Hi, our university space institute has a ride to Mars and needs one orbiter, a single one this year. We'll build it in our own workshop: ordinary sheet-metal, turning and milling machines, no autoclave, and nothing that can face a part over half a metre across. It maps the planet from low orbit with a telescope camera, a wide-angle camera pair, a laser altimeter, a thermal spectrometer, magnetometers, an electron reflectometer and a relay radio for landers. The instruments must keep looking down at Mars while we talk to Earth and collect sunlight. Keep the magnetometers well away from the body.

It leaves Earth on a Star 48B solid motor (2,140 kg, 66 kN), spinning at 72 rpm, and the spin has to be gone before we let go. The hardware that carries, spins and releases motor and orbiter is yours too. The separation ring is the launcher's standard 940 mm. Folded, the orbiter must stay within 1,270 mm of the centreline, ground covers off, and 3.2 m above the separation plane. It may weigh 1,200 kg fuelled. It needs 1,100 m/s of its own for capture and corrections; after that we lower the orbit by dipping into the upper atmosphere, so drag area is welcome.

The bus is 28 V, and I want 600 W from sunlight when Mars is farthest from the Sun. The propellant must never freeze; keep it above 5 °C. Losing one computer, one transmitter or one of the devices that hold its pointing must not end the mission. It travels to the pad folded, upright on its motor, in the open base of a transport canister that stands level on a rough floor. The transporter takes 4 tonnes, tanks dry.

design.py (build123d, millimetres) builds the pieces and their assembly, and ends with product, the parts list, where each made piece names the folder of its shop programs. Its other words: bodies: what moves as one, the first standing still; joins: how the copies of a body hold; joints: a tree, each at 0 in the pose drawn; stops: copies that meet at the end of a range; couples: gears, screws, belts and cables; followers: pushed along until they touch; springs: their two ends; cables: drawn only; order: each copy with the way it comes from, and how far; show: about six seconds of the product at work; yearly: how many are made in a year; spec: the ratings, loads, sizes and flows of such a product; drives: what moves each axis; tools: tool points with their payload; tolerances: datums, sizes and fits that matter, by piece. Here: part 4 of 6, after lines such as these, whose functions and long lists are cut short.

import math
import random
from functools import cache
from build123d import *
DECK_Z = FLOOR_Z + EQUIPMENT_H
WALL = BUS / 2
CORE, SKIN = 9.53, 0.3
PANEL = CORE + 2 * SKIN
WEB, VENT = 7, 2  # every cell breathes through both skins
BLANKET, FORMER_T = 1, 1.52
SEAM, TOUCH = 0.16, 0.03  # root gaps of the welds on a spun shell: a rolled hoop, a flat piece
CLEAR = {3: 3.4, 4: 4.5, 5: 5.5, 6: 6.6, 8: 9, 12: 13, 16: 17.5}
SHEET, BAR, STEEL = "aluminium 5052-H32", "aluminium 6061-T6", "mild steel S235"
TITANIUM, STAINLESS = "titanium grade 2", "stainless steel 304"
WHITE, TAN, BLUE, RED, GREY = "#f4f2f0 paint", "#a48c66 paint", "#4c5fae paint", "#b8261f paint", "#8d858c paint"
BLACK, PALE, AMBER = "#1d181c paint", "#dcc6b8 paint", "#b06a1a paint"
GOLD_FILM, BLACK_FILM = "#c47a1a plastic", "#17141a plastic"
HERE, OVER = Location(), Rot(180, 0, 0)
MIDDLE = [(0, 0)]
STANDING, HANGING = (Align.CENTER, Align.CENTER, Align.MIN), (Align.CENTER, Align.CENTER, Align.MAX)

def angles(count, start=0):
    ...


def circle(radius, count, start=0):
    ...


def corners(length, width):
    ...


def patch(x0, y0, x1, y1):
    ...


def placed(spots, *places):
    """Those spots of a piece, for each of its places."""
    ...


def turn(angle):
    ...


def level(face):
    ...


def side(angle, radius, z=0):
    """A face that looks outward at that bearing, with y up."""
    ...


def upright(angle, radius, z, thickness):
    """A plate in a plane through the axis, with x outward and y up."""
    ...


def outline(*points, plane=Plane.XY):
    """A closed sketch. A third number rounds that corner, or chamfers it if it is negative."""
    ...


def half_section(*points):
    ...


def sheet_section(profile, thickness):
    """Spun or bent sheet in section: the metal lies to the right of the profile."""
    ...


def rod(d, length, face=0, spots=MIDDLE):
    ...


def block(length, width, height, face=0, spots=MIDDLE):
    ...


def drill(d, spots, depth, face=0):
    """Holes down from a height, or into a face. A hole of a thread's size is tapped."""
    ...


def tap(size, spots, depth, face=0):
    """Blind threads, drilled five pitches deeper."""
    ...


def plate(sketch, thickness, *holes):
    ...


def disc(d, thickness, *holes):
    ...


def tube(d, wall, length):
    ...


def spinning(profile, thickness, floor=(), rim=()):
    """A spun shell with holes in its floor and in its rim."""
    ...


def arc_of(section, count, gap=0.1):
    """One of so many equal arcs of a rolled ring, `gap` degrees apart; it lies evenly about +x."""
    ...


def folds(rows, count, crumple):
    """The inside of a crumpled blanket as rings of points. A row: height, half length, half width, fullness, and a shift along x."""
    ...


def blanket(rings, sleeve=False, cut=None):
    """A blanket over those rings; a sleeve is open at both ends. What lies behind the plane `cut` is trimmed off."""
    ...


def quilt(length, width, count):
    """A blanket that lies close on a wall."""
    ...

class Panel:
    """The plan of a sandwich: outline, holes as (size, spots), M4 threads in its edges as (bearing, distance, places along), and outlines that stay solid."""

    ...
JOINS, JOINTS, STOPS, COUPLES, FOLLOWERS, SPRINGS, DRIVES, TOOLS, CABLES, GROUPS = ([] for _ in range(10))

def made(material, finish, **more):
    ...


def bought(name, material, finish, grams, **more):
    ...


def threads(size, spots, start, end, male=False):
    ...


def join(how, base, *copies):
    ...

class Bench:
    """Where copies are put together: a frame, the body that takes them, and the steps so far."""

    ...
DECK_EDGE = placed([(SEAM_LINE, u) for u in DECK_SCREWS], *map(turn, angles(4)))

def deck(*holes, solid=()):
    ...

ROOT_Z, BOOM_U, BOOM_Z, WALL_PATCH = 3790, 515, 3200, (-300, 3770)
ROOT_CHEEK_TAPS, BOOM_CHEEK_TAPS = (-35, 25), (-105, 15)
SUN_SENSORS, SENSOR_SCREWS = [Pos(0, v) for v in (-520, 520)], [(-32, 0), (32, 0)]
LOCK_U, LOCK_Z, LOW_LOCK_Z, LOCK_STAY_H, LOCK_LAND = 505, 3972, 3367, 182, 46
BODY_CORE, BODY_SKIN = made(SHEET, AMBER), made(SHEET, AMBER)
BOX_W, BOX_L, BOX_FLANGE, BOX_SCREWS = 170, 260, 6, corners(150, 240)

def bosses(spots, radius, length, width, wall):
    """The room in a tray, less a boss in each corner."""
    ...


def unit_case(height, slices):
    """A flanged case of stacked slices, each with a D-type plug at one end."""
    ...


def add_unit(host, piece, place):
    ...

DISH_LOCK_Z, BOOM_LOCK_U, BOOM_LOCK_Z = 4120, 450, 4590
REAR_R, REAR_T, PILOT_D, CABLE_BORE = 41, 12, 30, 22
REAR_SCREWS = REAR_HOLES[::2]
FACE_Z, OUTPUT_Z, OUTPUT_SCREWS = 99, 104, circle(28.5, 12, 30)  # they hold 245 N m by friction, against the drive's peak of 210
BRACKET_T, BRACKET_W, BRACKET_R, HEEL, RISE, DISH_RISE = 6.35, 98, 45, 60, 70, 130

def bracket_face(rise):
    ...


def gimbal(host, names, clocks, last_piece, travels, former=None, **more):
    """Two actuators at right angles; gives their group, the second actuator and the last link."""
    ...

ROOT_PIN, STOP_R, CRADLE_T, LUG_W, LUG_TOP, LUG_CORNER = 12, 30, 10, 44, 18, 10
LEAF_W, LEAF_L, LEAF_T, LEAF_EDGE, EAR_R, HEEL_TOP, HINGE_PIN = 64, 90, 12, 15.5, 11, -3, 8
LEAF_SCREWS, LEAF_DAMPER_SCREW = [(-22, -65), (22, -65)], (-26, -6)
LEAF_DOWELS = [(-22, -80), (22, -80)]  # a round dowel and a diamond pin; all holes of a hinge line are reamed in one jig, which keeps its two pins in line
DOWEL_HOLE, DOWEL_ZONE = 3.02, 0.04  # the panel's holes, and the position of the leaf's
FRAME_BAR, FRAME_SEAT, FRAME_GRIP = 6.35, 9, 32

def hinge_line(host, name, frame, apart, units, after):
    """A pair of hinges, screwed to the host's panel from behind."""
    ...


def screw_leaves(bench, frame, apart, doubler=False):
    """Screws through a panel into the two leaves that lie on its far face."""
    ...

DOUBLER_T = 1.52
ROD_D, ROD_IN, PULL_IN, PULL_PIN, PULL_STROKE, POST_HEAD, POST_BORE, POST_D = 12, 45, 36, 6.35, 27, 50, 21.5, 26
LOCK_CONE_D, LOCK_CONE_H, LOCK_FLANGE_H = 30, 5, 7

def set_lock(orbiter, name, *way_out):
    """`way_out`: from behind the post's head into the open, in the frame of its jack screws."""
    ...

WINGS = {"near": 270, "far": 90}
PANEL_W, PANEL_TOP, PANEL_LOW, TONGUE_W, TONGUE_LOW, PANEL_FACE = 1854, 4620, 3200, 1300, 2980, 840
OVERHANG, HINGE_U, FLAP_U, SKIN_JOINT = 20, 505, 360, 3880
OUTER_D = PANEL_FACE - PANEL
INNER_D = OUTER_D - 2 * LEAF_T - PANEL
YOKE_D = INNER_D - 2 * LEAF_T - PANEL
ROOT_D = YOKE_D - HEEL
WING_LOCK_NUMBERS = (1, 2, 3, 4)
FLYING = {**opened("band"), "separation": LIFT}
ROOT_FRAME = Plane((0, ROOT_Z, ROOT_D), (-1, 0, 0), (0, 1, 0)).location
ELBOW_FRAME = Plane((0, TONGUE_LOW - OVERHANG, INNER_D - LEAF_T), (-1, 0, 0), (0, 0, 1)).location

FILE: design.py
TOP_FRAME = Plane((0, PANEL_TOP + OVERHANG, OUTER_D - LEAF_T), (1, 0, 0), (0, 0, 1)).location
FLAP_FRAME = Plane((0, TONGUE_LOW - OVERHANG, OUTER_D - LEAF_T), (1, 0, 0), (0, 0, -1)).location
NECK = (HEEL - BRACKET_T - OUTPUT_Z - RISE, ROOT_Z - STOP_R - CRADLE_T - OUTPUT_Z - RISE)
ROW_PITCH, ROW_H, ROW_TOP, ROWS, CELL_T, MARGIN = 121, 109, 4600, 11, 0.5, 18
ROW_TOPS = [ROW_TOP - k * ROW_PITCH for k in range(ROWS + 1)] + [PANEL_LOW - 6, PANEL_LOW - 112]
EDGE_ROW_H, TONGUE_ROW_H = 55, 94
ROW_HEIGHTS = [ROW_H] * ROWS + [EDGE_ROW_H, TONGUE_ROW_H, TONGUE_ROW_H]
FLAP_L, FLAP_W, FLAP_FLARE, FILM_T, FLAP_BEND = 880, 1700, (130, 330), 0.25, 30
FLAP_CORNERS = [(FLAP_U, FRAME_GRIP - LEAF_L), (FLAP_U, -FLAP_FLARE[0]), (FLAP_W / 2, -FLAP_FLARE[1]), (FLAP_W / 2, -FLAP_L)]
FLAP_PATH = FLAP_CORNERS + [(-x, y) for x, y in FLAP_CORNERS[::-1]]
EDGE_TABS, EDGE_TAB_W, EDGE_TAB_H = (-700, -165, 700), 28, 52
TIP_Z, TIP_T, TIP_SCREWS, MAGNETOMETER_Z = 2795, 4.76, [(-150, 3015), (150, 3015)], 2825


def unlocked(wing):
    return {**FLYING, **{f"{wing} lock {k}": PULL_STROKE for k in WING_LOCK_NUMBERS}}


ROOT_HINGE = ("Root cheek", ROOT_D - WALL, 90, ROOT_CHEEK_TAPS, 0, lambda name: {**unlocked(name.split()[0]), name.replace("root", "elbow"): 180})


def leaf_holes(frame, apart):
    leaves = [frame * Pos(x, 0, 0) for x in (-apart, apart)]
    return (CLEAR[4], placed(LEAF_SCREWS, *leaves)), (DOWEL_HOLE, placed(LEAF_DOWELS, *leaves))


def solar_half(*holes):
    """The right half of a panel's core; the left half is the same piece turned over. A solid spine carries it on both its locks: 106 MPa at 72 rpm."""
    points = [(0, TONGUE_LOW), (TONGUE_W / 2, TONGUE_LOW), (TONGUE_W / 2, PANEL_LOW), (PANEL_W / 2, PANEL_LOW), (PANEL_W / 2, PANEL_TOP), (0, PANEL_TOP)]
    return Panel(points, *[(d, [s for s in spots if s[0] > 0]) for d, spots in holes], cell=200, border=10, solid=[patch(LOCK_U - 20, TONGUE_LOW, LOCK_U + 20, LOCK_Z + 98)])


def solar_skin(half, upper):
    """The upper or the lower skin over that half core and its mirror image."""
    right = [(PANEL_W / 2, SKIN_JOINT), (PANEL_W / 2, PANEL_TOP)] if upper else [*half.points[1:4], (PANEL_W / 2, SKIN_JOINT)]
    own = lambda spots: [(way * x, y) for x, y in spots for way in (-1, 1) if (y > SKIN_JOINT) == upper and abs(y - SKIN_JOINT) > 2 * VENT]
    return Panel(right + [(-x, y) for x, y in right[::-1]], *[(d, own(spots)) for d, spots in half.holes if own(spots)]).skin(own(half.vents()))


LOCK_HOLES = [(u, z) for z in (LOCK_Z, LOW_LOCK_Z) for u in (-LOCK_U, LOCK_U)]
INNER_HALF = solar_half(*leaf_holes(TOP_FRAME, HINGE_U), (LOCK_CONE_D + 0.2, LOCK_HOLES), *leaf_holes(ELBOW_FRAME, HINGE_U))
OUTER_HALF = solar_half(*leaf_holes(TOP_FRAME, HINGE_U), (20, LOCK_HOLES), *leaf_holes(FLAP_FRAME, FLAP_U), (4, TIP_SCREWS))
YOKE = Panel([(-550, TONGUE_LOW), (550, TONGUE_LOW), (550, 3070), (NECK[0] + 52, 3500), (NECK[0] + 52, NECK[1] + 52, 30), (NECK[0] - 52, NECK[1] + 52, 30), (NECK[0] - 52, 3500), (-550, 3070)],
             *leaf_holes(ELBOW_FRAME, HINGE_U), (4, placed(REAR_SCREWS, Pos(*NECK))), window=[(-420, 3050, 15), (430, 3050, 15), (NECK[0], 3430, 15)], cell=70, border=9,
             solid=[placed(corners(500, 400), Pos(NECK[0], 3560))])  # the neck and its fork are solid
WING_CORE, WING_SKIN = made(SHEET, PALE), made(SHEET, PALE)


@made(SHEET, BLACK)
def make_yoke_core():
    return YOKE.core()


@made(SHEET, BLACK)
def make_yoke_skin():
    return YOKE.skin()


@WING_CORE
def make_inner_panel_core():
    return INNER_HALF.core()


@WING_SKIN
def make_inner_upper_skin():
    return solar_skin(INNER_HALF, True)


@WING_SKIN
def make_inner_lower_skin():
    return solar_skin(INNER_HALF, False)


@WING_CORE
def make_outer_panel_core():
    return OUTER_HALF.core()


@WING_SKIN
def make_outer_upper_skin():
    return solar_skin(OUTER_HALF, True)


@WING_SKIN
def make_outer_lower_skin():
    return solar_skin(OUTER_HALF, False)


def cell_string(length, height, *notches):
    """Hangs from y = 0. A notch is (place along, width, y of its middle, height), on both sides."""
    with BuildPart() as string:
        Box(length - 2 * MARGIN, height, CELL_T, align=(Align.CENTER, Align.MAX, Align.MIN))
        for u, width, y, deep in notches:
            with Locations((-u, y), (u, y)):
                Box(width, deep, 2, mode=Mode.SUBTRACT)
    return string.part


def cells(size, grams):
    return bought(f"solar cell string, triple-junction gallium arsenide, 28%, {size}, with cover glass", "glass", "#261a2e paint", grams)


HINGE_NOTCH, CELL_GAP = (HINGE_U, 84, 0, 112), 14


@cells("1818 long", 215)
def make_gallium_string():
    return cell_string(PANEL_W, ROW_H)


@cells("1818 long, notched, with a gap in the middle", 205)
def make_gallium_top_string():
    return cell_string(PANEL_W, ROW_H, HINGE_NOTCH, (0, CELL_GAP, 0, 90))


@cells("1818 long, with a gap for a thermistor", 215)
def make_gallium_gapped_string():
    with BuildPart() as string:
        add(cell_string(PANEL_W, ROW_H))
        with Locations((120, 0)):
            Box(CELL_GAP, 2 * (ROW_H - 6), 2, mode=Mode.SUBTRACT)
    return string.part


@cells("1818 long, narrow", 110)
def make_gallium_edge_string():
    return cell_string(PANEL_W, EDGE_ROW_H)


@cells("1264 long, with two gaps", 125)
def make_gallium_gapped_tongue_string():
    return cell_string(TONGUE_W, TONGUE_ROW_H, (540, CELL_GAP, 0, 176))


@cells("1264 long, pierced", 120)
def make_gallium_tip_string():
    return cell_string(TONGUE_W, TONGUE_ROW_H, (FLAP_U, 56, -63, 14), (HINGE_U, 30, -63, 40))


@cells("1818 long, notched", 205)
def make_gallium_notched_string():
    return cell_string(PANEL_W, ROW_H, HINGE_NOTCH)


@cells("1264 long", 125)
def make_gallium_tongue_string():
    return cell_string(TONGUE_W, TONGUE_ROW_H)


@cells("1264 long, notched", 120)
def make_gallium_root_string():
    return cell_string(TONGUE_W, TONGUE_ROW_H, (HINGE_U - 20, 170, -TONGUE_ROW_H, 124))


def solar_panel(host, kind, d, body):
    """Two half cores between four skins, whose joints cross; the cells face outward on the outer panel and inward on the inner."""
    panel = host.aside("solar panel", Pos(0, 0, d) if kind == "Outer" else Pos(0, 0, d + PANEL) * Rot(0, 180, 0), body)
    panel.cores = [panel.put(f"{kind} panel core", place, (60, 0, 0)) for place in (Pos(0, 0, SKIN), Pos(0, 0, SKIN + CORE) * Rot(0, 180, 0))]
    for z, way in ((0, -80), (SKIN + CORE, 80)):
        upper, lower = (panel.put(f"{kind} {part} skin", z, (0, 0, way), glue=panel.cores) for part in ("upper", "lower"))
    special = {0: "top", 8: "gapped", 11: "edge", 12: "gapped tongue", 13: "tip"} if kind == "Outer" else {0: "notched", 5: "notched", 10: "notched", 11: "edge", 12: "tongue", 13: "root"}
    for u in EDGE_TABS * (kind == "Outer"):
        panel.put("Edge tab", Pos(u, ROW_TOP + 1, PANEL), glue=upper)
    strings = [panel.copy(f"Gallium {special[k]} string" if k in special else "Gallium string", Pos(0, top, PANEL)) for k, top in enumerate(ROW_TOPS)]
    panel.step(strings, (0, 0, 40))
    for string, top in zip(strings, ROW_TOPS):
        join("glue", upper if top > SKIN_JOINT else lower, string)
    return panel


@made(BAR, "aluminium")
def make_flap_frame():
    with BuildPart() as frame:
        with BuildLine() as path:
            FilletPolyline(*FLAP_PATH, radius=FLAP_BEND)
        with BuildSketch(Plane(FLAP_PATH[0], (1, 0, 0), (0, -1, 0))):
            Rectangle(FRAME_BAR, FRAME_BAR)
        sweep(path=path.wire())
    return frame.part


@made("PET", "#c8741a plastic")
def make_flap_film():
    half, edge = FLAP_W / 2 + FRAME_BAR / 2, FLAP_L + FRAME_BAR / 2
    right = [(FLAP_W / 2 - 150, -FLAP_FLARE[1] + 65), (half, -FLAP_FLARE[1] + 2, FLAP_BEND), (half, -edge, FLAP_BEND + 3)]
    return plate(outline(*right, *[(-p[0], *p[1:]) for p in right[::-1]]), FILM_T, (60, [(u, FLAP_FRAME.position.Y - z) for u, z in LOCK_HOLES[2:]]))


@made(SHEET, WHITE)
def make_edge_tab():
    """Stands on the panel's top margin; its ground cover is tied to it."""
    half = EDGE_TAB_W / 2
    return plate(outline((-half, 0), (half, 0), (half, EDGE_TAB_H, 8), (-half, EDGE_TAB_H, 8)), DOUBLER_T, (8.5, [(0, EDGE_TAB_H - half)]))


@made(SHEET, BLACK)
def make_magnetometer_bracket():
    return plate(outline((-195, TONGUE_LOW + 60), (-195, TONGUE_LOW), (-85, TIP_Z, 15), (85, TIP_Z, 15), (195, TONGUE_LOW), (195, TONGUE_LOW + 60)), TIP_T,
                 (CLEAR[4], TIP_SCREWS), (4, placed(SENSOR_SCREWS, Pos(0, MAGNETOMETER_Z))))


@bought("three-axis fluxgate magnetometer, 28 V", "phenolic", BLACK, 450)
def make_magnetometer():
    with BuildPart() as sensor:
        block(80, 46, 3)
        block(50, 46, 36)
        drill(CLEAR[4], SENSOR_SCREWS, 3, 3)
    return sensor.part


def build_wing(orbiter, name):
    wing = orbiter.aside("wing", side(WINGS[name], 0))
    root, inner, outer, elbow, top, flap = (f"{name} {joint}" for joint in ("root", "inner gimbal", "outer gimbal", "elbow", "top", "flap"))
    spread = {**unlocked(name), elbow: 180, root: 90, top: 180}
    seat = ROOT_FRAME * Pos(0, 0, -STOP_R - CRADLE_T) * OVER
    drive, _, last = gimbal(wing.at(seat, root), (inner, outer), (0, 90), "Gimbal bracket", ([-175, 175], [-90, 90]), after=spread)
    yoke = wing.at(body=outer)
    yoke.fit(yoke.sandwich("Yoke", YOKE_D), (0, 0, 40))
    wing.fit(drive, (0, 60, 0))
    Bench(last.frame, outer, wing.steps).screws(4, 16, REAR_SCREWS, bracket_face(RISE))

    hinge_line(yoke, elbow, ELBOW_FRAME, HINGE_U, ("Panel damper", "Potentiometer"), unlocked(name))
    screw_leaves(yoke, ELBOW_FRAME * Rot(0, 180, 0), HINGE_U)
    first = wing.at(body=elbow)
    panel = solar_panel(wing, "Inner", INNER_D, elbow)
    for spot, core in zip(LOCK_HOLES, panel.cores * 2):
        Bench(wing.frame, elbow, panel.steps).put("Lock bush", Pos(*spot, INNER_D), (0, 0, 40), glue=core)
    first.fit(panel, (0, 0, -60))
    screw_leaves(first, ELBOW_FRAME, HINGE_U)
    hinge_line(first, top, TOP_FRAME, HINGE_U, ("Panel damper", "Potentiometer"), {**unlocked(name), elbow: 180, root: 90})
    screw_leaves(first, TOP_FRAME * Rot(0, 180, 0), HINGE_U, True)

    panel = solar_panel(wing, "Outer", OUTER_D, top)
    second = Bench(wing.frame, top, panel.steps)
    hinges = hinge_line(second, flap, FLAP_FRAME, FLAP_U, (None, None), spread)
    screw_leaves(second, FLAP_FRAME * Rot(0, 180, 0), FLAP_U)
    drag = second.aside("flap", FLAP_FRAME * Pos(0, 0, FRAME_SEAT), flap)
    frame = drag.put("Flap frame", -FRAME_BAR / 2)
    drag.put("Flap film", glue=frame)
    second.fit(drag, (0, -40, 0), (0, 0, 60))
    join("glue", frame, *[hinge.leaf for hinge in hinges])
    for spot, core in zip(LOCK_HOLES[::-1], panel.cores * 2):
        second.put("Wing lock rod", Pos(*spot, INNER_D), (0, 0, -40), glue=core)
    tip = second.at(Pos(0, 0, OUTER_D) * Rot(0, 180, 0))
    tip.put("Magnetometer bracket")
    tip.screws(4, 14, TIP_SCREWS, TIP_T)
    sensor = tip.put("Magnetometer", Pos(0, MAGNETOMETER_Z, TIP_T))
    TOOLS.append({"on": sensor, "at": tip.point(0, MAGNETOMETER_Z, TIP_T + 20), "payload_kg": 0})
    tip.screws(4, 8, SENSOR_SCREWS, Pos(0, MAGNETOMETER_Z, TIP_T + 3))
    wing.fit(panel, (0, 0, 120))
    screw_leaves(wing.at(body=top), TOP_FRAME, HINGE_U, True)

    orbiter.fit(wing, (0, 0, 400))
    Bench(wing.frame * seat * OVER, root, orbiter.steps).screws(4, 16, REAR_SCREWS, CRADLE_T)
    for k in WING_LOCK_NUMBERS:
        out = (-1) ** k  # the lower jack screws come in from the panel's edges, the upper ones from above
        set_lock(orbiter, f"{name} lock {k}", (0, -45, 0), *([(700 * out, 0, 0)] if k > 2 else [(-200 * out, 0, 0), (0, -1700, 0)]))


# ================================================================ boom and dish, in the frame of the -x wall
BOOM_OUT, ELEVATION_Z, BOOM_LEAN = 880, 5185, 3  # the boom leans, to pass behind the dish
BOOM_SWING = 120  # the dish then unfolds clear of the aft deck
DISH_Z, DISH_D = 4000, 750  # stowed, all stays inside the R1270 envelope of the Delta II 9.5 ft fairing
BOOM_HINGE_D = BOOM_OUT - (ELEVATION_Z - BOOM_Z) * math.tan(math.radians(BOOM_LEAN))
BOOM_AXIS = Pos(BOOM_U, BOOM_Z, BOOM_HINGE_D) * Rot(BOOM_LEAN - 90, 0, 0)  # z runs up the boom from its hinge
BOOM_FRAME = BOOM_AXIS * OVER
BOOM_FREE = {**FLYING, "dish lock": PULL_STROKE, "boom lock": PULL_STROKE}
BOOM_HINGE = ("Boom cheek", BOOM_HINGE_D - WALL, BOOM_SWING, BOOM_CHEEK_TAPS, BOOM_LEAN, lambda name: BOOM_FREE)
BOOM_D, BOOM_WALL, FITTING_T = 63.5, 1.6, 8


def on_boom(height):
    """The place on its axis at that height."""
    return BOOM_AXIS * Pos(0, 0, (height - BOOM_Z) / math.cos(math.radians(BOOM_LEAN)))


BOOM_FOOT, AZIMUTH = BOOM_AXIS * Pos(0, 0, STOP_R + CRADLE_T), on_boom(ELEVATION_Z) * Pos(0, 0, -RISE - OUTPUT_Z)
BOOM_L = (AZIMUTH.position - BOOM_FOOT.position).length - 2 * FITTING_T
COLLAR_D, COLLAR_WALL, COLLAR_L, EAR_T = 69.85, 3.1, 80, 9.53  # the lock under the gimbal takes 1 kN at 72 rpm, and leaves 70 MPa in the boom
EAR_COLLAR = round(on_boom(BOOM_LOCK_Z).position.Z - EAR_T / 2 - INNER_D, 1)
FITTING_SCREWS = circle(REAR_R, 4)
SLEEVE_Z = 4770
SLEEVE_FOLDS = ((0, 92, 92, 2), (35, 116, 116, 2), (85, 124, 124, 2), (140, 126, 126, 2), (195, 126, 126, 2), (240, 120, 122, 2), (280, 98, 116, 2, 20), (334, 90, 112, 2.2, 24)), 18, 8
CUFF_FOLDS = ((0, 92, 92, 2), (35, 104, 100, 2), (80, 100, 92, 2), (122, 72, 66, 2)), 14, 9
HOOD_FOLDS = ((0, 122, 122, 2.3), (55, 128, 128, 2.3), (110, 122, 120, 2.3), (155, 98, 96, 2), (185, 62, 60, 2), (198, 25, 25, 2)), 18, 8
HOOD_U, HOOD_CUT, FORMER_CUT = BOOM_U - 10, BOOM_U - 68, BOOM_U - 47
COWL_FOLDS = ((0, 275, 104, 2.6), (50, 275, 108, 2.6), (100, 258, 102, 2.6), (145, 215, 84, 2.4), (175, 150, 52, 2), (188, 70, 20, 2)), 24, 7
COWL_U, COWL_CUT = 400, HOOD_CUT - 6
LOOP_U, LOOP_FOLDS = -5, (((0, 122, 100, 3), (50, 124, 104, 3), (100, 112, 94, 2.6), (140, 80, 64, 2), (162, 32, 26, 2)), 14, 9)
ARM_D, ARM_WALL, ARM_PLATE_T, ARM_FOOT_U = 50.8, 1.6, 6.35, 150
DISH_T, DISH_R, FOCUS, DISH_FLAT, HUB_T, DISH_HOOP = 0.61, 750, 540, 80, 3.04, (12.7, 1.2, 2.4)
AMPLIFIER_L, AMPLIFIER_W, AMPLIFIER_H, AMPLIFIER_FLOOR, AMPLIFIER_LID_T = 420, 175, 60, 5.5, 3.04
AMPLIFIER_D = DISH_D - DISH_T - HUB_T - AMPLIFIER_H  # the rim of the amplifier box
DISH_EAR_D = AMPLIFIER_D + AMPLIFIER_H - EAR_T - 6
BOOM_EAR_L, DISH_EAR_L = BOOM_U - COLLAR_D / 2 - TOUCH - BOOM_LOCK_U, DISH_LOCK_Z - DISH_Z - AMPLIFIER_W / 2
DISH_POST_L = DISH_EAR_D - EAR_COLLAR - WALL
AMPLIFIER_FRAME = Pos(0, DISH_Z, AMPLIFIER_D + AMPLIFIER_H) * Rot(0, 180, 0)
LID_PATCHES = [(-115, 0), (115, 0)]
AMPLIFIER_SCREWS = corners(AMPLIFIER_L - 20, AMPLIFIER_W - 20)
TUBES, TUBE_SCREWS, KA_PLACE = [Pos(0, v) for v in (-52, 52)], [(-160, 0), (160, 0)], Pos(140, 0)
ARM_TOP = Vector(BOOM_U + HEEL - BRACKET_T - OUTPUT_Z - DISH_RISE, ELEVATION_Z - HEEL - ARM_PLATE_T, BOOM_OUT)
ARM_FOOT = Vector(ARM_FOOT_U, DISH_Z + AMPLIFIER_W / 2, AMPLIFIER_D + AMPLIFIER_H / 2)
ARM_L, ARM_LEAN = (ARM_TOP - ARM_FOOT).length, (ARM_TOP - ARM_FOOT).get_angle(Vector(0, 1, 0))
ARM_FOLDS = tuple((z, r, r, 2, z * math.tan(math.radians(ARM_LEAN))) for z, r in ((0, 44), (70, 48), (150, 52), (230, 56), (310, 58), (380, 54), (440, 42))), 12, 7
DISH_STEPS = (DISH_FLAT, 240, 410, 580, DISH_R)


def paraboloid(a, b):
    """Where the dish's tangents at two radii meet, and the radius that rounds that corner."""
    return (a + b) / 2, (a * b - DISH_FLAT ** 2) / (4 * FOCUS), round(1.85 * FOCUS * (1 + ((a + b) / (4 * FOCUS)) ** 2) ** 1.5, -1)


def behind(profile, thickness):
    """The corners of a spun sheet's back, after the first; heights count from the back of its floor."""
    ways = [(Vector(b[:2]) - Vector(a[:2])).normalized() for a, b in zip(profile, profile[1:])]
    back = []
    for (r, z, *radius), before, after in zip(profile[1:], ways, ways[1:] + ways[-1:]):
        shift = (before + after) * (thickness / (1 + before.dot(after)))
        back.append((r + shift.Y, z - shift.X + thickness, *[size + thickness for size in radius]))
    return back


DISH_DEPTH = (DISH_R ** 2 - DISH_FLAT ** 2) / (4 * FOCUS)
REFLECTOR = [(14, 0), (DISH_FLAT, 0, 40), *[paraboloid(a, b) for a, b in zip(DISH_STEPS, DISH_STEPS[1:])], (DISH_R, DISH_DEPTH, 4), (DISH_R + 16, DISH_DEPTH)]
DISH_HUB = [REFLECTOR[0], *behind([*REFLECTOR[:3], (DISH_STEPS[1], (DISH_STEPS[1] ** 2 - DISH_FLAT ** 2) / (4 * FOCUS))], DISH_T)]
DISH_HOOP_R = DISH_R + 16 - DISH_HOOP[0] / 2
RADOME_FOLDS = ((0, 757, 757, 2), (78, 640, 640, 2), (152, 490, 490, 2), (210, 320, 320, 2), (240, 150, 150, 2)), 48, 0
HORN_SCREWS, HORN_L, BUSH_Z, BUSH_L, BUSH_D = circle(26, 3, 60), 130, 14, 30, 34
FEED_ROD_D, FEED_BORE, FEED_SEAT = 8.4, 8.5, 8
BUSH_SCREWS = [side(a, 35, BUSH_Z + z) for z in (8, 22) for a in angles(4, 45)]
TRIPOD, TRIPOD_T, TRIPOD_W, TRIPOD_FOOT = angles(3), 2.28, 20, 62
HUB_SCREWS = circle(TRIPOD_FOOT, 6)  # every other one holds a leg
HUB_HOLES = HORN_SCREWS + HUB_SCREWS
FOCUS_Z, FEED_Z, SUB_R, SUB_FLAT, SUB_RIM = FOCUS - DISH_FLAT ** 2 / (4 * FOCUS), 100, 160, 12, 25  # Cassegrain: the hyperboloid's foci are the dish's and the horn's
SUB_EDGE_Z = FOCUS_Z - SUB_R * (FOCUS_Z - DISH_DEPTH) / DISH_R  # its edge lights the dish's edge
SUB_A = (math.hypot(SUB_R, SUB_EDGE_Z - FEED_Z) - math.hypot(SUB_R, FOCUS_Z - SUB_EDGE_Z)) / 2
SUB_B = math.sqrt(((FOCUS_Z - FEED_Z) / 2) ** 2 - SUB_A ** 2)
SUB_STEPS = (SUB_FLAT, 49, 86, 123, SUB_R)


def sub_rise(r):
    return SUB_A * (math.hypot(1, r / SUB_B) - math.hypot(1, SUB_FLAT / SUB_B))


def hyperboloid(a, b):
    """Where the subreflector's tangents at two radii meet, and the radius that rounds that corner."""
    first, last = (SUB_A * r / SUB_B / math.hypot(SUB_B, r) for r in (a, b))
    r = (sub_rise(b) - sub_rise(a) + a * first - b * last) / (first - last)
    return r, sub_rise(a) + first * (r - a), round(0.85 * (b - a) / (math.atan(last) - math.atan(first)), -1)


SUB_RISE = sub_rise(SUB_R)
SUB_Z = SUB_EDGE_Z - SUB_RISE + DISH_T
SUBREFLECTOR = [(5, 0), (SUB_FLAT, 0, 40), *[hyperboloid(a, b) for a, b in zip(SUB_STEPS, SUB_STEPS[1:])], (SUB_R, SUB_RISE, 3), (SUB_R + SUB_RIM, SUB_RISE)]
TRIPOD_LEG = [(TRIPOD_FOOT - 10, TRIPOD_T), (DISH_FLAT - 2, TRIPOD_T, 3), (SUB_R + 3, SUB_EDGE_Z, 3 + TRIPOD_T), (SUB_R + SUB_RIM, SUB_EDGE_Z)]


@made(BAR, AMBER)
def make_boom():
    return tube(BOOM_D, BOOM_WALL, BOOM_L)


@made(BAR, "aluminium")
def make_boom_collar():
    return tube(COLLAR_D, COLLAR_WALL, COLLAR_L)


def lock_ear(width, reach):
    """Stands on y = 0; a lock's rod is screwed to its tip."""
    return plate(outline((-width / 2, 0), (width / 2, 0), (20, reach + 18, 12), (-20, reach + 18, 12)), EAR_T, (CLEAR[6], [(0, reach)]))


@made(SHEET, "aluminium")
def make_boom_ear():
    return lock_ear(COLLAR_L - 10, BOOM_EAR_L)


@made(SHEET, "aluminium")
def make_dish_ear():
    """Takes the dish's 800 N into the box's wall, beside its floor."""
    return lock_ear(140, DISH_EAR_L)


@made(BAR, "aluminium")
def make_tube_fitting():
    plug = BOOM_D / 2 - BOOM_WALL - 0.1
    with BuildPart() as fitting:
        revolve(half_section((PILOT_D / 2, 0, -0.5), (48, 0, -0.5), (48, FITTING_T, -0.5), (plug, FITTING_T), (plug, 48, -1), (plug - 3, 48), (plug - 3, FITTING_T), (PILOT_D / 2, FITTING_T, -0.5)), Axis.Z)
        drill(4, REAR_SCREWS, FITTING_T, FITTING_T)
        drill(CLEAR[4], FITTING_SCREWS, FITTING_T, FITTING_T)
    return fitting.part


@made(SHEET, BLACK)
def make_sleeve_former():
    """A straight driver reaches the gimbal's screws through the small holes."""
    return disc(192, FORMER_T, (BOOM_D + 0.15, MIDDLE), (36, circle(62, 4)), (13, REAR_SCREWS))


@made("fabric", BLACK_FILM)
def make_boom_sleeve():
    return blanket(folds(*SLEEVE_FOLDS), sleeve=True)


@made("fabric", GOLD_FILM)
def make_boom_cuff():
    return blanket(folds(*CUFF_FOLDS), sleeve=True)


@made(SHEET, BLACK)
def make_hood_former():
    with BuildPart() as former:
        with BuildSketch():
            RectangleRounded(254, 254, 105)
            split(bisect_by=Plane.YZ.offset(FORMER_CUT - HOOD_U))
        extrude(amount=FORMER_T)
        drill(80, [(BOOM_U - HOOD_U, 0)], FORMER_T, FORMER_T)
    return former.part


@made("fabric", BLACK_FILM)
def make_gimbal_hood():
    return blanket(folds(*HOOD_FOLDS), cut=Plane.YZ.offset(HOOD_CUT - HOOD_U))


@made("fabric", BLACK_FILM)
def make_gimbal_cowl():
    return blanket(folds(*COWL_FOLDS), cut=-Plane.YZ.offset(COWL_CUT - COWL_U))


@made("fabric", GOLD_FILM)
def make_shoulder_blanket():
    return blanket(folds(*LOOP_FOLDS))


@made("fabric", GOLD_FILM)
def make_arm_blanket():
    """Hangs from the arm's plate, and is open on one side to go round the arm."""
    return blanket(folds(*ARM_FOLDS), sleeve=True, cut=-Plane.XZ.offset(ARM_D / 2 + 2))


@made(SHEET, BLACK)
def make_arm_plate():
    spot = (ARM_TOP.X - COWL_U, 0)
    with BuildPart() as head:
        extrude(outline((COWL_CUT - COWL_U, -108), (COWL_CUT - COWL_U, 108), (LOOP_U - COWL_U - 126, 108, 70), (LOOP_U - COWL_U - 126, -108, 70)), ARM_PLATE_T)
        drill(PILOT_D, [spot], ARM_PLATE_T, ARM_PLATE_T)
        drill(4, placed(REAR_SCREWS, Pos(*spot)), ARM_PLATE_T, ARM_PLATE_T)
        drill(120, [(-190, 0), (LOOP_U - COWL_U, 0)], ARM_PLATE_T, ARM_PLATE_T)
    return head.part


@made(BAR, AMBER)
def make_dish_arm():
    with BuildPart() as arm:
        rod(ARM_D, ARM_L + 40, -20)
        drill(ARM_D - 2 * ARM_WALL, MIDDLE, ARM_L + 40, ARM_L + 20)
        for z, keep in ((0, Keep.TOP), (ARM_L, Keep.BOTTOM)):
            split(bisect_by=Plane(Pos(0, 0, z) * Rot(0, -ARM_LEAN, 0)), keep=keep)
    return arm.part


@made(BAR, "aluminium")
def make_amplifier_box():
    with BuildPart() as box:
        block(AMPLIFIER_L, AMPLIFIER_W, AMPLIFIER_H)
        fillet(box.edges().filter_by(Axis.Z), 8)
        extrude(bosses(AMPLIFIER_SCREWS, 9, AMPLIFIER_L, AMPLIFIER_W, 4).moved(level(AMPLIFIER_FLOOR)), AMPLIFIER_H, mode=Mode.SUBTRACT)
        tap(4, AMPLIFIER_SCREWS, 11, AMPLIFIER_H)
        drill(28, MIDDLE, AMPLIFIER_FLOOR, AMPLIFIER_FLOOR)
        drill(CLEAR[4], [(-x, y) for x, y in HORN_SCREWS], AMPLIFIER_FLOOR, AMPLIFIER_FLOOR)
        drill(4, HUB_SCREWS + placed(TUBE_SCREWS, *TUBES) + placed(SENSOR_SCREWS, KA_PLACE), AMPLIFIER_FLOOR, AMPLIFIER_FLOOR)
        drill(24, [(ARM_FOOT_U, 0)], 5, side(90, AMPLIFIER_W / 2, AMPLIFIER_H / 2))
    return box.part


@made(SHEET, WHITE)
def make_amplifier_lid():
    return plate(outline(*[(*c, 8) for c in corners(AMPLIFIER_L, AMPLIFIER_W)]), AMPLIFIER_LID_T, (CLEAR[4], AMPLIFIER_SCREWS), (10, LID_PATCHES))


@bought("X-band travelling-wave amplifier with supply, 25 W, port WR112, 28 V, 2.2 A", "aluminium case", BLACK, 2300)
def make_tube_amplifier():
    with BuildPart() as amplifier:
        block(340, 40, 5)
        block(296, 40, 44)
        drill(CLEAR[4], TUBE_SCREWS, 5, 5)
    return amplifier.part


@bought("Ka-band solid-state amplifier, 1 W, port WR34, 28 V", "aluminium case", "gold", 600)
def make_ka_amplifier():
    with BuildPart() as amplifier:
        block(80, 50, 5)
        block(50, 50, 30)
        drill(CLEAR[4], SENSOR_SCREWS, 5, 5)
    return amplifier.part


@made(SHEET, AMBER)
def make_reflector():
    return spinning(REFLECTOR, DISH_T, floor=[(CLEAR[4], HUB_HOLES)])


@made(SHEET, AMBER)
def make_dish_hub():
    """Bonded to the reflector's back, it takes the stage's thrust from the thin sheet to the screws: 100 MPa at 5.4 g."""
    return spinning(DISH_HUB, HUB_T, floor=[(CLEAR[4], HUB_HOLES)])


@made(BAR, AMBER)
def make_dish_hoop():
    """Keeps the rim round."""
    size, thickness, radius = DISH_HOOP
    ring = lambda inset: half_section(*[(DISH_HOOP_R + r, z, radius - inset) for r, z in corners(size - 2 * inset, size - 2 * inset)])
    return arc_of(ring(0) - ring(thickness), 2)


@made(BAR, "aluminium")
def make_feed_horn():
    bore = lambda z: 25 + (z - 66) / 3
    grooves = [p for z in range(116, 70, -10) for p in ((bore(z + 5), z + 5), (bore(z) + 8, z + 5), (bore(z) + 8, z), (bore(z), z))]
    with BuildPart() as horn:
        revolve(half_section((14, 0), (35, 0, -0.5), (35, 55), (56, 118), (56, HORN_L, -0.5), (bore(HORN_L), HORN_L), *grooves, (bore(66), 66), (BUSH_D / 2, 56), (BUSH_D / 2, BUSH_Z), (14, BUSH_Z)), Axis.Z)
        tap(4, HORN_SCREWS, 10, OVER)
        for place in BUSH_SCREWS:
            drill(3, MIDDLE, 20, place)
    return horn.part


@made("PTFE", "white plastic")
def make_feed_bush():
    with BuildPart() as bush:
        add(disc(BUSH_D - 0.1, BUSH_L, (CLEAR[4], MIDDLE)))
        drill(FEED_BORE, MIDDLE, BUSH_L - FEED_SEAT, BUSH_L)
    return bush.part


@made("brass C360", "brass")
def make_feed_rod():
    """The Ka-band element: five discs on a rod."""
    discs = [p for z in range(BUSH_L + 1, BUSH_L + 32, 7) for p in ((FEED_ROD_D / 2, z), (7.5, z), (7.5, z + 2), (FEED_ROD_D / 2, z + 2))]
    with BuildPart() as element:
        revolve(half_section((0, FEED_SEAT), (FEED_ROD_D / 2, FEED_SEAT, -0.5), *discs[:-1], (0, discs[-1][1])), Axis.Z)
        tap(4, MIDDLE, 8, Pos(0, 0, FEED_SEAT) * OVER)
    return element.part


@made(SHEET, WHITE)
def make_tripod_leg():
    with BuildPart() as leg:
        extrude(sheet_section(TRIPOD_LEG, TRIPOD_T), TRIPOD_W / 2, both=True)
        drill(CLEAR[4], [(TRIPOD_FOOT, 0)], TRIPOD_T, TRIPOD_T)
    return leg.part


@made(SHEET, WHITE)
def make_subreflector():
    return spinning(SUBREFLECTOR, DISH_T)


@made("fabric", "#9c98a0 plastic")
def make_radome():
    return blanket(folds(*RADOME_FOLDS))


@bought("X-band patch antenna, 6.5 dBi", "copper on dielectric", "#e4dce0 paint", 220)
def make_patch_antenna():
    with BuildPart() as antenna:
        block(160, 100, 6)
        block(84, 60, 16)
        chamfer(antenna.edges().group_by(Axis.Z)[-1], 6)
    return antenna.part


def add_ear(cup, piece, reach, root):
    """The bench lies on the top of the lock's cup."""
    cup.put(piece, Pos(0, -reach, EAR_COLLAR), (0, 60, 0), weld=root)
    cup.put("Ear lock rod", way=(0, 0, -40))
    cup.screws(6, 20, MIDDLE, EAR_COLLAR + EAR_T)

def build_dish(orbiter):
    whole = orbiter.aside("dish and boom", side(180, 0), "boom")
    up = lambda u, z: Plane((u, z, BOOM_OUT), (1, 0, 0), (0, 1, 0)).location
    boom = whole.put("Boom", BOOM_FOOT * Pos(0, 0, FITTING_T))
    head = AZIMUTH * OVER * turn(45)
    whole.put("Tube fitting", head, (0, 0, -60), glue=boom)
    drive, _, last = gimbal(whole.at(AZIMUTH), ("azimuth", "elevation"), (180, 180 + BOOM_LEAN), "Dish bracket", ([-170, 170], [0, 160]),
                            ("Hood former", turn(180) * Pos(HOOD_U - BOOM_U, 0, -FORMER_T)), after={**BOOM_FREE, "boom": BOOM_SWING})
    whole.fit(drive, (0, 0, 60))
    whole.screws(4, 14, FITTING_SCREWS, head * Pos(0, 0, FITTING_T))
    sleeve = whole.aside("boom sleeve", on_boom(SLEEVE_Z))  # it goes on from the boom's foot, once the gimbal is screwed on
    former = sleeve.put("Sleeve former", -FORMER_T)
    sleeve.put("Boom sleeve", glue=former)
    sleeve.put("Boom cuff", Pos(0, 0, -FORMER_T) * OVER, glue=former)
    whole.fit(sleeve, (0, 0, -BOOM_L - 120))
    catch = whole.aside("boom collar", on_boom(BOOM_LOCK_Z))
    collar = catch.put("Boom collar", -COLLAR_L / 2)
    ear = Bench(whole.frame * Pos(BOOM_LOCK_U, BOOM_LOCK_Z, INNER_D) * turn(90), "boom", catch.steps)
    add_ear(ear, "Boom ear", BOOM_EAR_L, collar)
    whole.fit(catch, (0, 0, -BOOM_L))
    join("glue", boom, former, collar)
    whole.put("Tube fitting", BOOM_FOOT, (0, 0, -60), glue=boom)

    dish = whole.aside("dish", body="elevation")
    box = dish.at(AMPLIFIER_FRAME)
    case = box.put("Amplifier box")
    along = (ARM_TOP - ARM_FOOT).normalized()
    arm = dish.put("Dish arm", Plane(ARM_FOOT, along.cross(along.cross(Vector(0, 1, 0))), along).location, weld=case)
    arm_plate = dish.put("Arm plate", up(COWL_U, ARM_TOP.Y), weld=arm)
    dish.put("Arm blanket", Plane(ARM_TOP, (-along.X, 0, -along.Z), (0, -1, 0)).location, (0, 120, 0), glue=arm_plate)
    add_ear(dish.at(Pos(0, DISH_LOCK_Z, WALL + DISH_POST_L)), "Dish ear", DISH_EAR_L, case)
    front = dish.at(Pos(0, DISH_Z, DISH_D))
    bowl = front.aside("reflector")
    reflector = bowl.put("Reflector")
    bowl.put("Dish hub", -DISH_T, (0, 0, -60), glue=reflector)
    for a in angles(2):
        bowl.put("Dish hoop", turn(a) * Pos(0, 0, DISH_DEPTH - DISH_T - DISH_HOOP[0] / 2), (60, 0, 0), glue=reflector)
    front.fit(bowl, (0, 0, 80))
    feed = front.aside("feed")
    feed.put("Feed horn")
    element = feed.aside("feed element", BUSH_Z)
    element.put("Feed bush")
    element.put("Feed rod")
    element.screws(4, 14, MIDDLE, OVER)
    feed.fit(element, (0, 0, 130))
    for place in BUSH_SCREWS:
        feed.set_screw(3, 16, place * Pos(0, 0, BUSH_D / 2 - 0.05 + 16 - 35))
    front.fit(feed, (0, 0, 260))
    box.screws(4, 16, [(-x, y) for x, y in HORN_SCREWS], AMPLIFIER_FLOOR)
    legs = [front.put("Tripod leg", turn(a), (70, 0, 230)) for a in TRIPOD]
    front.screws(4, 10, HUB_SCREWS[::2], TRIPOD_T)
    front.screws(4, 8, HUB_SCREWS[1::2])
    TOOLS.append({"on": front.put("Subreflector", SUB_Z, glue=legs), "at": front.point(0, 0, SUB_Z), "payload_kg": 0})
    front.put("Radome", DISH_DEPTH, (0, 0, 300), glue=reflector)
    for piece, place, screws in (*[("Tube amplifier", place, TUBE_SCREWS) for place in TUBES], ("Ka amplifier", KA_PLACE, SENSOR_SCREWS)):
        box.put(piece, place * Pos(0, 0, AMPLIFIER_FLOOR))
        box.screws(4, 10, screws, place * Pos(0, 0, AMPLIFIER_FLOOR + 5))
    lid = box.put("Amplifier lid", AMPLIFIER_H)
    box.screws(4, 12, AMPLIFIER_SCREWS, AMPLIFIER_H + AMPLIFIER_LID_T)
    for spot in LID_PATCHES:
        box.put("Patch antenna", Pos(*spot, AMPLIFIER_H + AMPLIFIER_LID_T), glue=lid)
    whole.fit(dish, (-10, 0, 0), (0, 0, 700))
    Bench(last.frame, "elevation", whole.steps).screws(4, 12, REAR_SCREWS, bracket_face(DISH_RISE))
    turret = whole.at(AZIMUTH * Pos(HOOD_U - BOOM_U, 0, OUTPUT_Z), "azimuth")
    turret.put("Gimbal hood", way=(250, 0, 0), glue=drive.former)
    whole.at(body="elevation").put("Gimbal cowl", up(COWL_U, ARM_TOP.Y + ARM_PLATE_T), (0, 0, 200), glue=arm_plate)
    whole.at(body="elevation").put("Shoulder blanket", up(LOOP_U, ARM_TOP.Y + ARM_PLATE_T), glue=arm_plate)

    orbiter.fit(whole, (0, 0, 700))
    Bench(whole.frame * BOOM_FRAME, "boom", orbiter.steps).screws(4, 16, REAR_SCREWS, -STOP_R)
    set_lock(orbiter, "dish lock", (0, 45, 0), (-1100, 0, 0))
    set_lock(orbiter, "boom lock", (0, -700, 0))


# ================================================================ instrument deck
CAMERA, ALTIMETER, SPECTROMETER, RELAY = Pos(325, -265), Pos(-295, -295), Pos(-400, 215), Pos(-130, 330)
HORIZON, REFLECTOMETER, WIDE_ANGLE, SCANNER = Pos(440, 205), Pos(508, -5), Pos(20, 130), turn(45) * Pos(640, 0)  # the wide-angle pair scans along y, in the lane between camera and altimeter
THIN, BARREL_R, BARREL_H, SHADE_H = 1.52, 198, 477, 290
SPIDER_T, SPIDER_ARM, FOCUS_SHIM_T = 9.53, 12, 0.76  # the secondary sags 0.004 under its weight
# A Cassegrain of 3500 focal length. Mirrors, barrel and spider are all aluminium, so it grows as one and keeps its focus; the focus heater trims the rest
CAMERA_FOCUS, SENSOR_H, IMAGE_Z, MIRROR_D, MIRROR_T, SECONDARY_D, SECONDARY_T = 3500, 85, 45, 350, 22, 50, 18
SECONDARY_Z = BARREL_H - FOCUS_SHIM_T - SECONDARY_T
MIRROR_GAP, BACK_FOCUS = SECONDARY_Z - SENSOR_H - MIRROR_T, SECONDARY_Z - IMAGE_Z
MIRROR_FOCUS = MIRROR_GAP / (1 - BACK_FOCUS / CAMERA_FOCUS)
SECONDARY_R = 2 / (1 / (MIRROR_FOCUS - MIRROR_GAP) - 1 / BACK_FOCUS)
CAMERA_BARREL = [(15, 0), (BARREL_R, 0), (BARREL_R, BARREL_H), (228, BARREL_H)]
CAMERA_SHADE = [(188, 0), (222, 0), (270, SHADE_H)]
CAMERA_SCREWS, SKIRT_LOW = circle(165, 3), 75
CAMERA_FOLDS = ((0, 214, 214, 2), (60, 222, 222, 2), (130, 224, 224, 2), (200, 222, 222, 2), (275, 222, 222, 2), (350, 224, 224, 2), (BARREL_H - SKIRT_LOW, 222, 222, 2)), 24, 10
CHASSIS_H, SHIELD_H, TOWER_D, TOWER_WALL, TOWER_H, HEAD_Z, HEAD_H = 222, 180, 88.9, 3, 190, 255, 112  # the light passes between the tower and the head, which stands on three blades
BLADE_T, BEAM_PORT, BEAM_HOLE = 2.28, (70, 90), 24.5
ALTIMETER_CHASSIS = [(38, 0), (240, 0), (252, CHASSIS_H), (278, CHASSIS_H)]
ALTIMETER_SHIELD = [(38, 0), (280, 0, 8), (280, SHIELD_H)]
ALTIMETER_HEAD = [(60, 0), (80, 0, 8), (95, HEAD_H)]
CHASSIS_SCREWS = circle(267, 4, 45)
ALTIMETER_FOLDS = ((0, 284, 284, 2), (50, 284, 284, 2), (105, 296, 296, 2), (160, 308, 308, 2), (205, 306, 306, 2), (232, 288, 288, 2)), 36, 13
SPECTROMETER_FOLDS = ((0, 165, 200, 4), (90, 168, 204, 4), (180, 170, 204, 4), (270, 166, 204, 4), (360, 164, 200, 4), (450, 156, 190, 4), (530, 140, 170, 3.5), (575, 114, 136, 3), (602, 84, 100, 2.5)), 24, 15
LUMP_FOLDS = ((0, 62, 66, 2.5), (45, 66, 70, 2.5), (95, 64, 68, 2.3), (128, 55, 57, 2), (152, 40, 40, 2)), 12, 7
CAN_H, CAN_SCREWS = 405, circle(128, 3)
HORIZON_CAN = [(55, 0), (112, 0, 14), (116, CAN_H), (137, CAN_H)]
SCANNER_H, SCANNER_NOSE, SCANNER_SCREWS, SCANNER_SLEEVE_L = 125, 150, corners(90, 144), 380
SCANNER_SHADE = [(35, 0), (62, 0), (96, 300), (120, 300), (120, 380)]
SCANNER_FOLDS = ((0, 92, 92, 2), (60, 106, 106, 2), (125, 110, 110, 2), (190, 110, 110, 2), (255, 112, 112, 2), (320, 112, 112, 2), (SCANNER_SLEEVE_L, 110, 110, 2)), 16, 9
SCANNER_FOOT_FOLDS, SCANNER_FOOT_CUT = (((0, 94, 88, 4), (60, 108, 100, 4), (125, 112, 102, 3.5), (180, 104, 88, 3), (212, 84, 56, 2.5)), 18, 8), 64
MAST_L, PUCK_SCREWS = 915, circle(34, 3)
INSTRUMENT_WAYS = placed(MIDDLE, CAMERA, RELAY) + placed([(0, -160)], ALTIMETER, SPECTROMETER, WIDE_ANGLE) + placed([(-70, 0)], SCANNER) + placed([(-95, 0)], HORIZON) + placed([(0, 0)], REFLECTOMETER)

INSTRUMENT_DECK = deck((6, placed(CAMERA_SCREWS, CAMERA)), (5, placed(CHASSIS_SCREWS, ALTIMETER) + placed(BOX_SCREWS, ALTIMETER, SPECTROMETER, WIDE_ANGLE) + placed(SCANNER_SCREWS, SCANNER)),
                       (4, placed(CAN_SCREWS, HORIZON) + placed(FITTING_SCREWS, RELAY)), (CLEAR[4], placed(PUCK_SCREWS, HORIZON, REFLECTOMETER)), (24, INSTRUMENT_WAYS))


@BODY_CORE
def make_instrument_deck_core():
    return INSTRUMENT_DECK.core()


@BODY_SKIN
def make_instrument_deck_skin():
    return INSTRUMENT_DECK.skin()


@made(SHEET, WHITE)
def make_camera_barrel():
    return spinning(CAMERA_BARREL, THIN, floor=[(CLEAR[6], CAMERA_SCREWS)])


@made("fabric", "#8c6c48 plastic")
def make_camera_blanket():
    return blanket(folds(*CAMERA_FOLDS), sleeve=True)


@made(SHEET, PALE)
def make_camera_spider():
    with BuildPart() as spider:
        add(disc(460, SPIDER_T, (392, MIDDLE)))
        rod(70, SPIDER_T)
        with PolarLocations(115, 3):
            Box(180, SPIDER_ARM, SPIDER_T, align=STANDING)
    return spider.part


@made(STAINLESS, "stainless steel")
def make_focus_shim():  # lapped until the camera is in focus
    return disc(SECONDARY_D, FOCUS_SHIM_T, (24, MIDDLE))


@made(SHEET, "#2a2024 paint")
def make_camera_shade():
    return spinning(CAMERA_SHADE, THIN)


@bought("narrow-angle focal plane unit, 2048 pixel line, with electronics and focus heater, 28 V, 19 W", "aluminium case", BLACK, 7000)
def make_focal_plane_unit():
    with BuildPart() as unit:
        rod(250, SENSOR_H)
        drill(40, MIDDLE, SENSOR_H - IMAGE_Z, SENSOR_H)
    return unit.part


def mirror_blank(d, thickness, hole, sag):
    with BuildPart() as glass:
        with BuildSketch(Plane.XZ):
            with BuildLine():
                Polyline((hole / 2, thickness - sag), (hole / 2, 0), (d / 2, 0), (d / 2, thickness))
                middle = (d + hole) / 4
                ThreePointArc((hole / 2, thickness - sag), (middle, thickness - sag * (d * d - 4 * middle ** 2) / (d * d - hole * hole)), (d / 2, thickness))
            make_face()
        revolve(axis=Axis.Z)
    return glass.part


@bought(f"telescope primary mirror 350, focal length {MIRROR_FOCUS:.1f}, f/10 system, pocketed and diamond-turned", "aluminium", "chrome", 4800)
def make_camera_mirror():
    edge, hole = (r * r / (4 * MIRROR_FOCUS) for r in (MIRROR_D / 2, 40))
    return mirror_blank(MIRROR_D, MIRROR_T + edge, 80, edge - hole)


@bought(f"telescope secondary mirror 50, convex, radius {SECONDARY_R:.1f}, diamond-turned", "aluminium", "chrome", 90)
def make_camera_secondary():
    with BuildPart() as mirror:
        rod(SECONDARY_D, SECONDARY_T)
        with Locations((0, 0, SECONDARY_R)):
            Sphere(SECONDARY_R, mode=Mode.INTERSECT)
    return mirror.part


@bought("wide-angle camera pair, red and blue, 140 degrees, 28 V", "aluminium case", AMBER, 3000)
def make_wide_angle_camera():
    with BuildPart() as camera:
        add(unit_case(110, 1))
        rod(64, 50, 110, [(0, -50), (0, 50)])
        fillet(camera.edges().group_by(Axis.Z)[-1], 24)
    return camera.part


@made(SHEET, "aluminium")
def make_altimeter_chassis():
    return spinning(ALTIMETER_CHASSIS, THIN, floor=[(BEAM_HOLE, placed([BEAM_PORT], OVER))], rim=[(CLEAR[5], CHASSIS_SCREWS)])


@bought("altimeter laser, detector and electronics, 1064 nm, 28 V, 31 W", "aluminium case", BLACK, 15000)
def make_altimeter_laser():
    """The detector looks up the tower; the beam leaves by its own tube, through the mirror and past the head."""
    with BuildPart() as laser:
        add(unit_case(190, 2))
        for d, top, spot in ((50, CHASSIS_H - 4, (0, 0)), (22, CHASSIS_H + 70, BEAM_PORT)):
            rod(d, top - 190, 190, [spot])
            drill(d - 3, [spot], 10, top)
    return laser.part


@made("fabric", GOLD_FILM)
def make_altimeter_blanket():
    return blanket(folds(*ALTIMETER_FOLDS), sleeve=True)


@made(SHEET, "chrome")
def make_altimeter_shield():
    return spinning(ALTIMETER_SHIELD, THIN, floor=[(BEAM_HOLE, [BEAM_PORT])])


@bought("telescope primary mirror 500, gold on beryllium", "beryllium", "gold", 3600)
def make_altimeter_mirror():
    with BuildPart() as mirror:
        add(mirror_blank(500, 62, 100, 50))
        drill(BEAM_HOLE, [BEAM_PORT], 62, 62)
    return mirror.part


@made(BAR, "#4a4258 paint")
def make_altimeter_tower():
    return tube(TOWER_D, TOWER_WALL, TOWER_H)


@made(SHEET, "#4a4258 paint")
def make_altimeter_blade():
    root, (inside, _) = TOWER_D / 2 + TOUCH, ALTIMETER_HEAD[0]
    return plate(outline((root, TOWER_H - 60), (root + 12, TOWER_H - 45, 10), (inside + 13, HEAD_Z), (inside, HEAD_Z), (root, TOWER_H)), BLADE_T)


@made(SHEET, "#4a4258 paint")
def make_altimeter_head():
    return spinning(ALTIMETER_HEAD, THIN)


@bought("telescope secondary mirror 86 in its cell, gold on beryllium", "beryllium", "gold", 400)
def make_altimeter_secondary():
    with BuildPart() as cell:
        (low, *_), (top, _) = ALTIMETER_HEAD[1:]
        seat = [(low + (top - low) * z / HEAD_H - 0.03, z) for z in (HEAD_H - 12, HEAD_H)]
        revolve(half_section((0, 8), (20, 8, 120), (43, 15), (43, 95), *seat, (90, HEAD_H + 8, 3), (0, HEAD_H + 16)), Axis.Z)
    return cell.part


@bought("thermal emission spectrometer with pointing mirror, 28 V, 14 W", "aluminium case", BLACK, 14400)
def make_spectrometer():
    with BuildPart() as instrument:
        add(unit_case(380, 1))
        block(240, BOX_L - 44, 300, 80)
        with Locations((0, 0, 450)):
            Cylinder(85, 200, rotation=(90, 0, 0))
    return instrument.part


@made("fabric", GOLD_FILM)
def make_spectrometer_blanket():
    return blanket(folds(*SPECTROMETER_FOLDS), sleeve=True)


def puck(d, height, *top):
    with BuildPart() as sensor:
        revolve(half_section((0, 0), (d / 2, 0, -1), (d / 2, height, -4), *top), Axis.Z)
        drill(4, PUCK_SCREWS, 12, OVER)
    return sensor.part


@bought("infrared horizon sensor, 28 V, 6 W", "aluminium case", BLACK, 4300, threads=threads(4, PUCK_SCREWS, 0, 12))
def make_horizon_sensor():
    return puck(150, 260, (48, 260), (48, 400), (40, 400), (40, 385), (0, 392))


@made(SHEET, "#94706c paint")
def make_horizon_can():
    return spinning(HORIZON_CAN, THIN, rim=[(CLEAR[4], CAN_SCREWS)])


@bought("electron reflectometer, 28 V, 3 W", "aluminium case", "gold", 2000, threads=threads(4, PUCK_SCREWS, 0, 12))
def make_reflectometer():
    return puck(90, 100, (0, 118))


@made("fabric", "#e0801c plastic")
def make_reflectometer_blanket():
    return blanket(folds(*LUMP_FOLDS), sleeve=True)


@bought("slit star scanner, 28 V, 2 W", "aluminium case", AMBER, 2600)
def make_star_scanner():
    with BuildPart() as scanner:
        block(110, 164, BOX_FLANGE)
        block(66, 66, SCANNER_H)
        rod(128, SCANNER_NOSE + 36, side(0, -36, SCANNER_H))
        drill(64, MIDDLE, 12, side(0, SCANNER_NOSE, SCANNER_H))
        drill(CLEAR[5], SCANNER_SCREWS, BOX_FLANGE, BOX_FLANGE)
    return scanner.part


@made(SHEET, WHITE)
def make_scanner_shade():
    return spinning(SCANNER_SHADE, THIN)


@made("fabric", GOLD_FILM)
def make_scanner_blanket():
    return blanket(folds(*SCANNER_FOLDS), sleeve=True)


@made("fabric", GOLD_FILM)
def make_scanner_foot_blanket():
    return blanket(folds(*SCANNER_FOOT_FOLDS), cut=-Plane.YZ.offset(SCANNER_FOOT_CUT))


@made("phenolic laminate", "#e8dcc8 plastic")
def make_relay_mast():
    return tube(BOOM_D, BOOM_WALL, MAST_L)


@made(SHEET, WHITE)
def make_relay_cap():
    return disc(96, 3.04)


def build_deck(orbiter):
    panel = orbiter.sandwich("Instrument deck", DECK_Z - PANEL)
    top, skin = panel.at(PANEL), panel.skins[1]
    camera = top.aside("camera", CAMERA * Pos(0, 0, THIN))
    barrel = camera.put("Camera barrel")
    camera.put("Camera blanket", SKIRT_LOW - THIN, (0, 0, -500), glue=barrel)
    top.fit(camera, (0, 0, 60))
    camera = top.at(CAMERA * Pos(0, 0, THIN))
    camera.screws(6, 12, CAMERA_SCREWS)
    sensor = camera.put("Focal plane unit", way=(0, 0, 500), glue=barrel)
    camera.put("Camera mirror", SENSOR_H, (0, 0, 420), glue=sensor)
    front = camera.aside("spider", BARREL_H)
    spider = front.put("Camera spider")
    shim = front.put("Focus shim", -FOCUS_SHIM_T, (0, 0, -40), glue=spider)
    front.put("Camera secondary", -FOCUS_SHIM_T - SECONDARY_T, (0, 0, -40), glue=shim)
    camera.fit(front, (0, 0, 60))
    join("glue", barrel, spider)
    camera.put("Camera shade", BARREL_H + SPIDER_T + THIN, glue=spider)

    altimeter = top.at(ALTIMETER)
    add_unit(altimeter, "Altimeter laser", HERE)
    chassis = altimeter.put("Altimeter chassis", Pos(0, 0, CHASSIS_H) * OVER, (0, 0, -310))
    altimeter.screws(5, 12, CHASSIS_SCREWS, THIN)
    altimeter.put("Altimeter blanket", way=(0, 0, 260), glue=skin)
    telescope = altimeter.at(CHASSIS_H + 2 * THIN)
    shield = telescope.put("Altimeter shield", glue=chassis)
    telescope.put("Altimeter mirror", way=(0, 0, 200), glue=shield)
    mast = telescope.aside("altimeter tower")
    tower = mast.put("Altimeter tower")
    blades = [mast.put("Altimeter blade", upright(a, 0, 0, BLADE_T), (40, 0, 0), weld=tower) for a in angles(3, 100)]
    head = mast.put("Altimeter head", HEAD_Z + THIN, weld=blades)
    telescope.fit(mast, (0, 0, 200))
    join("glue", shield, tower)
    telescope.put("Altimeter secondary", HEAD_Z + THIN, (0, 0, 130), glue=head)

    add_unit(top, "Wide angle camera", WIDE_ANGLE)
    add_unit(top, "Spectrometer", SPECTROMETER)
    top.put("Spectrometer blanket", SPECTROMETER, (0, 0, 600), glue=skin)
    for piece, place in (("Horizon sensor", HORIZON), ("Reflectometer", REFLECTOMETER)):
        top.put(piece, place)
        panel.screws(4, 20, PUCK_SCREWS, place * OVER)
    top.put("Horizon can", HORIZON * Pos(0, 0, CAN_H) * OVER, (0, 0, -420))
    top.at(HORIZON).screws(4, 10, CAN_SCREWS, THIN)
    top.put("Reflectometer blanket", REFLECTOMETER, (0, 0, 170), glue=skin)
    scanner = top.put("Star scanner", SCANNER)
    top.at(SCANNER).screws(5, 16, SCANNER_SCREWS, BOX_FLANGE)
    top.put("Scanner foot blanket", SCANNER, (0, 0, 230), glue=skin)
    hood = top.aside("scanner shade", SCANNER * side(0, SCANNER_NOSE + THIN, SCANNER_H))
    shade = hood.put("Scanner shade")
    hood.put("Scanner blanket", SCANNER_SHADE[2][1] - THIN - SCANNER_SLEEVE_L, (0, 0, -320), glue=shade)
    top.fit(hood, (0, 0, 140))
    join("glue", scanner, shade)
    relay = top.at(RELAY)
    foot = relay.put("Tube fitting")
    relay.screws(4, 16, FITTING_SCREWS, FITTING_T)
    mast = relay.put("Relay mast", FITTING_T, glue=foot)
    relay.put("Relay cap", FITTING_T + MAST_L, glue=mast)
    orbiter.fit(panel, (0, 0, 60))
    orbiter.screws(4, 20, DECK_EDGE, DECK_Z)


# ================================================================ blankets, radiators and louvre on the walls
BULGE_Z = 3578
BULGE_FOLDS = ((0, 580, 422, 12), (45, 560, 408, 7), (95, 510, 385, 5), (145, 450, 352, 4.5), (195, 385, 312, 4.3), (240, 325, 278, 4.5), (275, 262, 240, 4.5), (295, 170, 160, 3), (308, 70, 66, 2)), 44, 17
QUILTS = {"Lower": (880, 820, 32), "Upper": (1150, 590, 32), "Radio": (1150, 380, 32), "Apron": (900, 280, 24), "Edge": (245, 625, 16), "Middle": (240, 460, 16), "Corner": (95, 625, 12)}
LOWER_QUILT_Z = 3285
QUILT_PLACES = [*[("Lower", a, 0, LOWER_QUILT_Z) for a in (90, 180, 270)], *[("Upper", a, 0, 4340) for a in (90, 270)], ("Radio", 180, 0, 4360), ("Apron", 0, 0, 3008), ("Edge", 0, -460, 4322), ("Middle", 0, -85, 4240), ("Corner", 0, 535, 4322)]
RADIATOR_T, LOUVRE_W, LOUVRE_H, BLADES = 1.21, 220, 560, 12


@made("fabric", GOLD_FILM)
def make_battery_blanket():
    return blanket(folds(*BULGE_FOLDS))


@made("fabric", GOLD_FILM)
def make_lower_blanket():
    return blanket(quilt(*QUILTS["Lower"]))


@made("fabric", GOLD_FILM)
def make_upper_blanket():
    return blanket(quilt(*QUILTS["Upper"]))


@made("fabric", GOLD_FILM)
def make_radio_blanket():
    return blanket(quilt(*QUILTS["Radio"]))


@made("fabric", GOLD_FILM)
def make_apron_blanket():
    return blanket(quilt(*QUILTS["Apron"]))


@made("fabric", GOLD_FILM)
def make_edge_blanket():
    return blanket(quilt(*QUILTS["Edge"]))


@made("fabric", GOLD_FILM)
def make_middle_blanket():
    return blanket(quilt(*QUILTS["Middle"]))


@made("fabric", GOLD_FILM)
def make_corner_blanket():
    return blanket(quilt(*QUILTS["Corner"]))


@made(SHEET, "#d4ac78 paint")
def make_small_radiator():
    return plate(outline(*corners(115, 340)), RADIATOR_T)


@made(SHEET, "#dcc4a8 paint")
def make_large_radiator():
    return plate(outline((-100, -265), (100, -265), (100, 265), (0, 265), (0, 90), (-100, 90)), RADIATOR_T)


@bought("thermal louvre with bimetal springs, 220 x 560", "aluminium", "#c4b8b8 paint", 1100)
def make_louvre():
    with BuildPart() as louvre:
        block(LOUVRE_W, LOUVRE_H, 22)
        with Locations((0, 0, 22)):
            Box(LOUVRE_W - 24, LOUVRE_H - 24, 36, mode=Mode.SUBTRACT)
        with Locations((0, 0, 12)), GridLocations(0, (LOUVRE_H - 30) / BLADES, 1, BLADES):
            Box(LOUVRE_W - 20, 40, 2, rotation=(15, 0, 0))
    return louvre.part
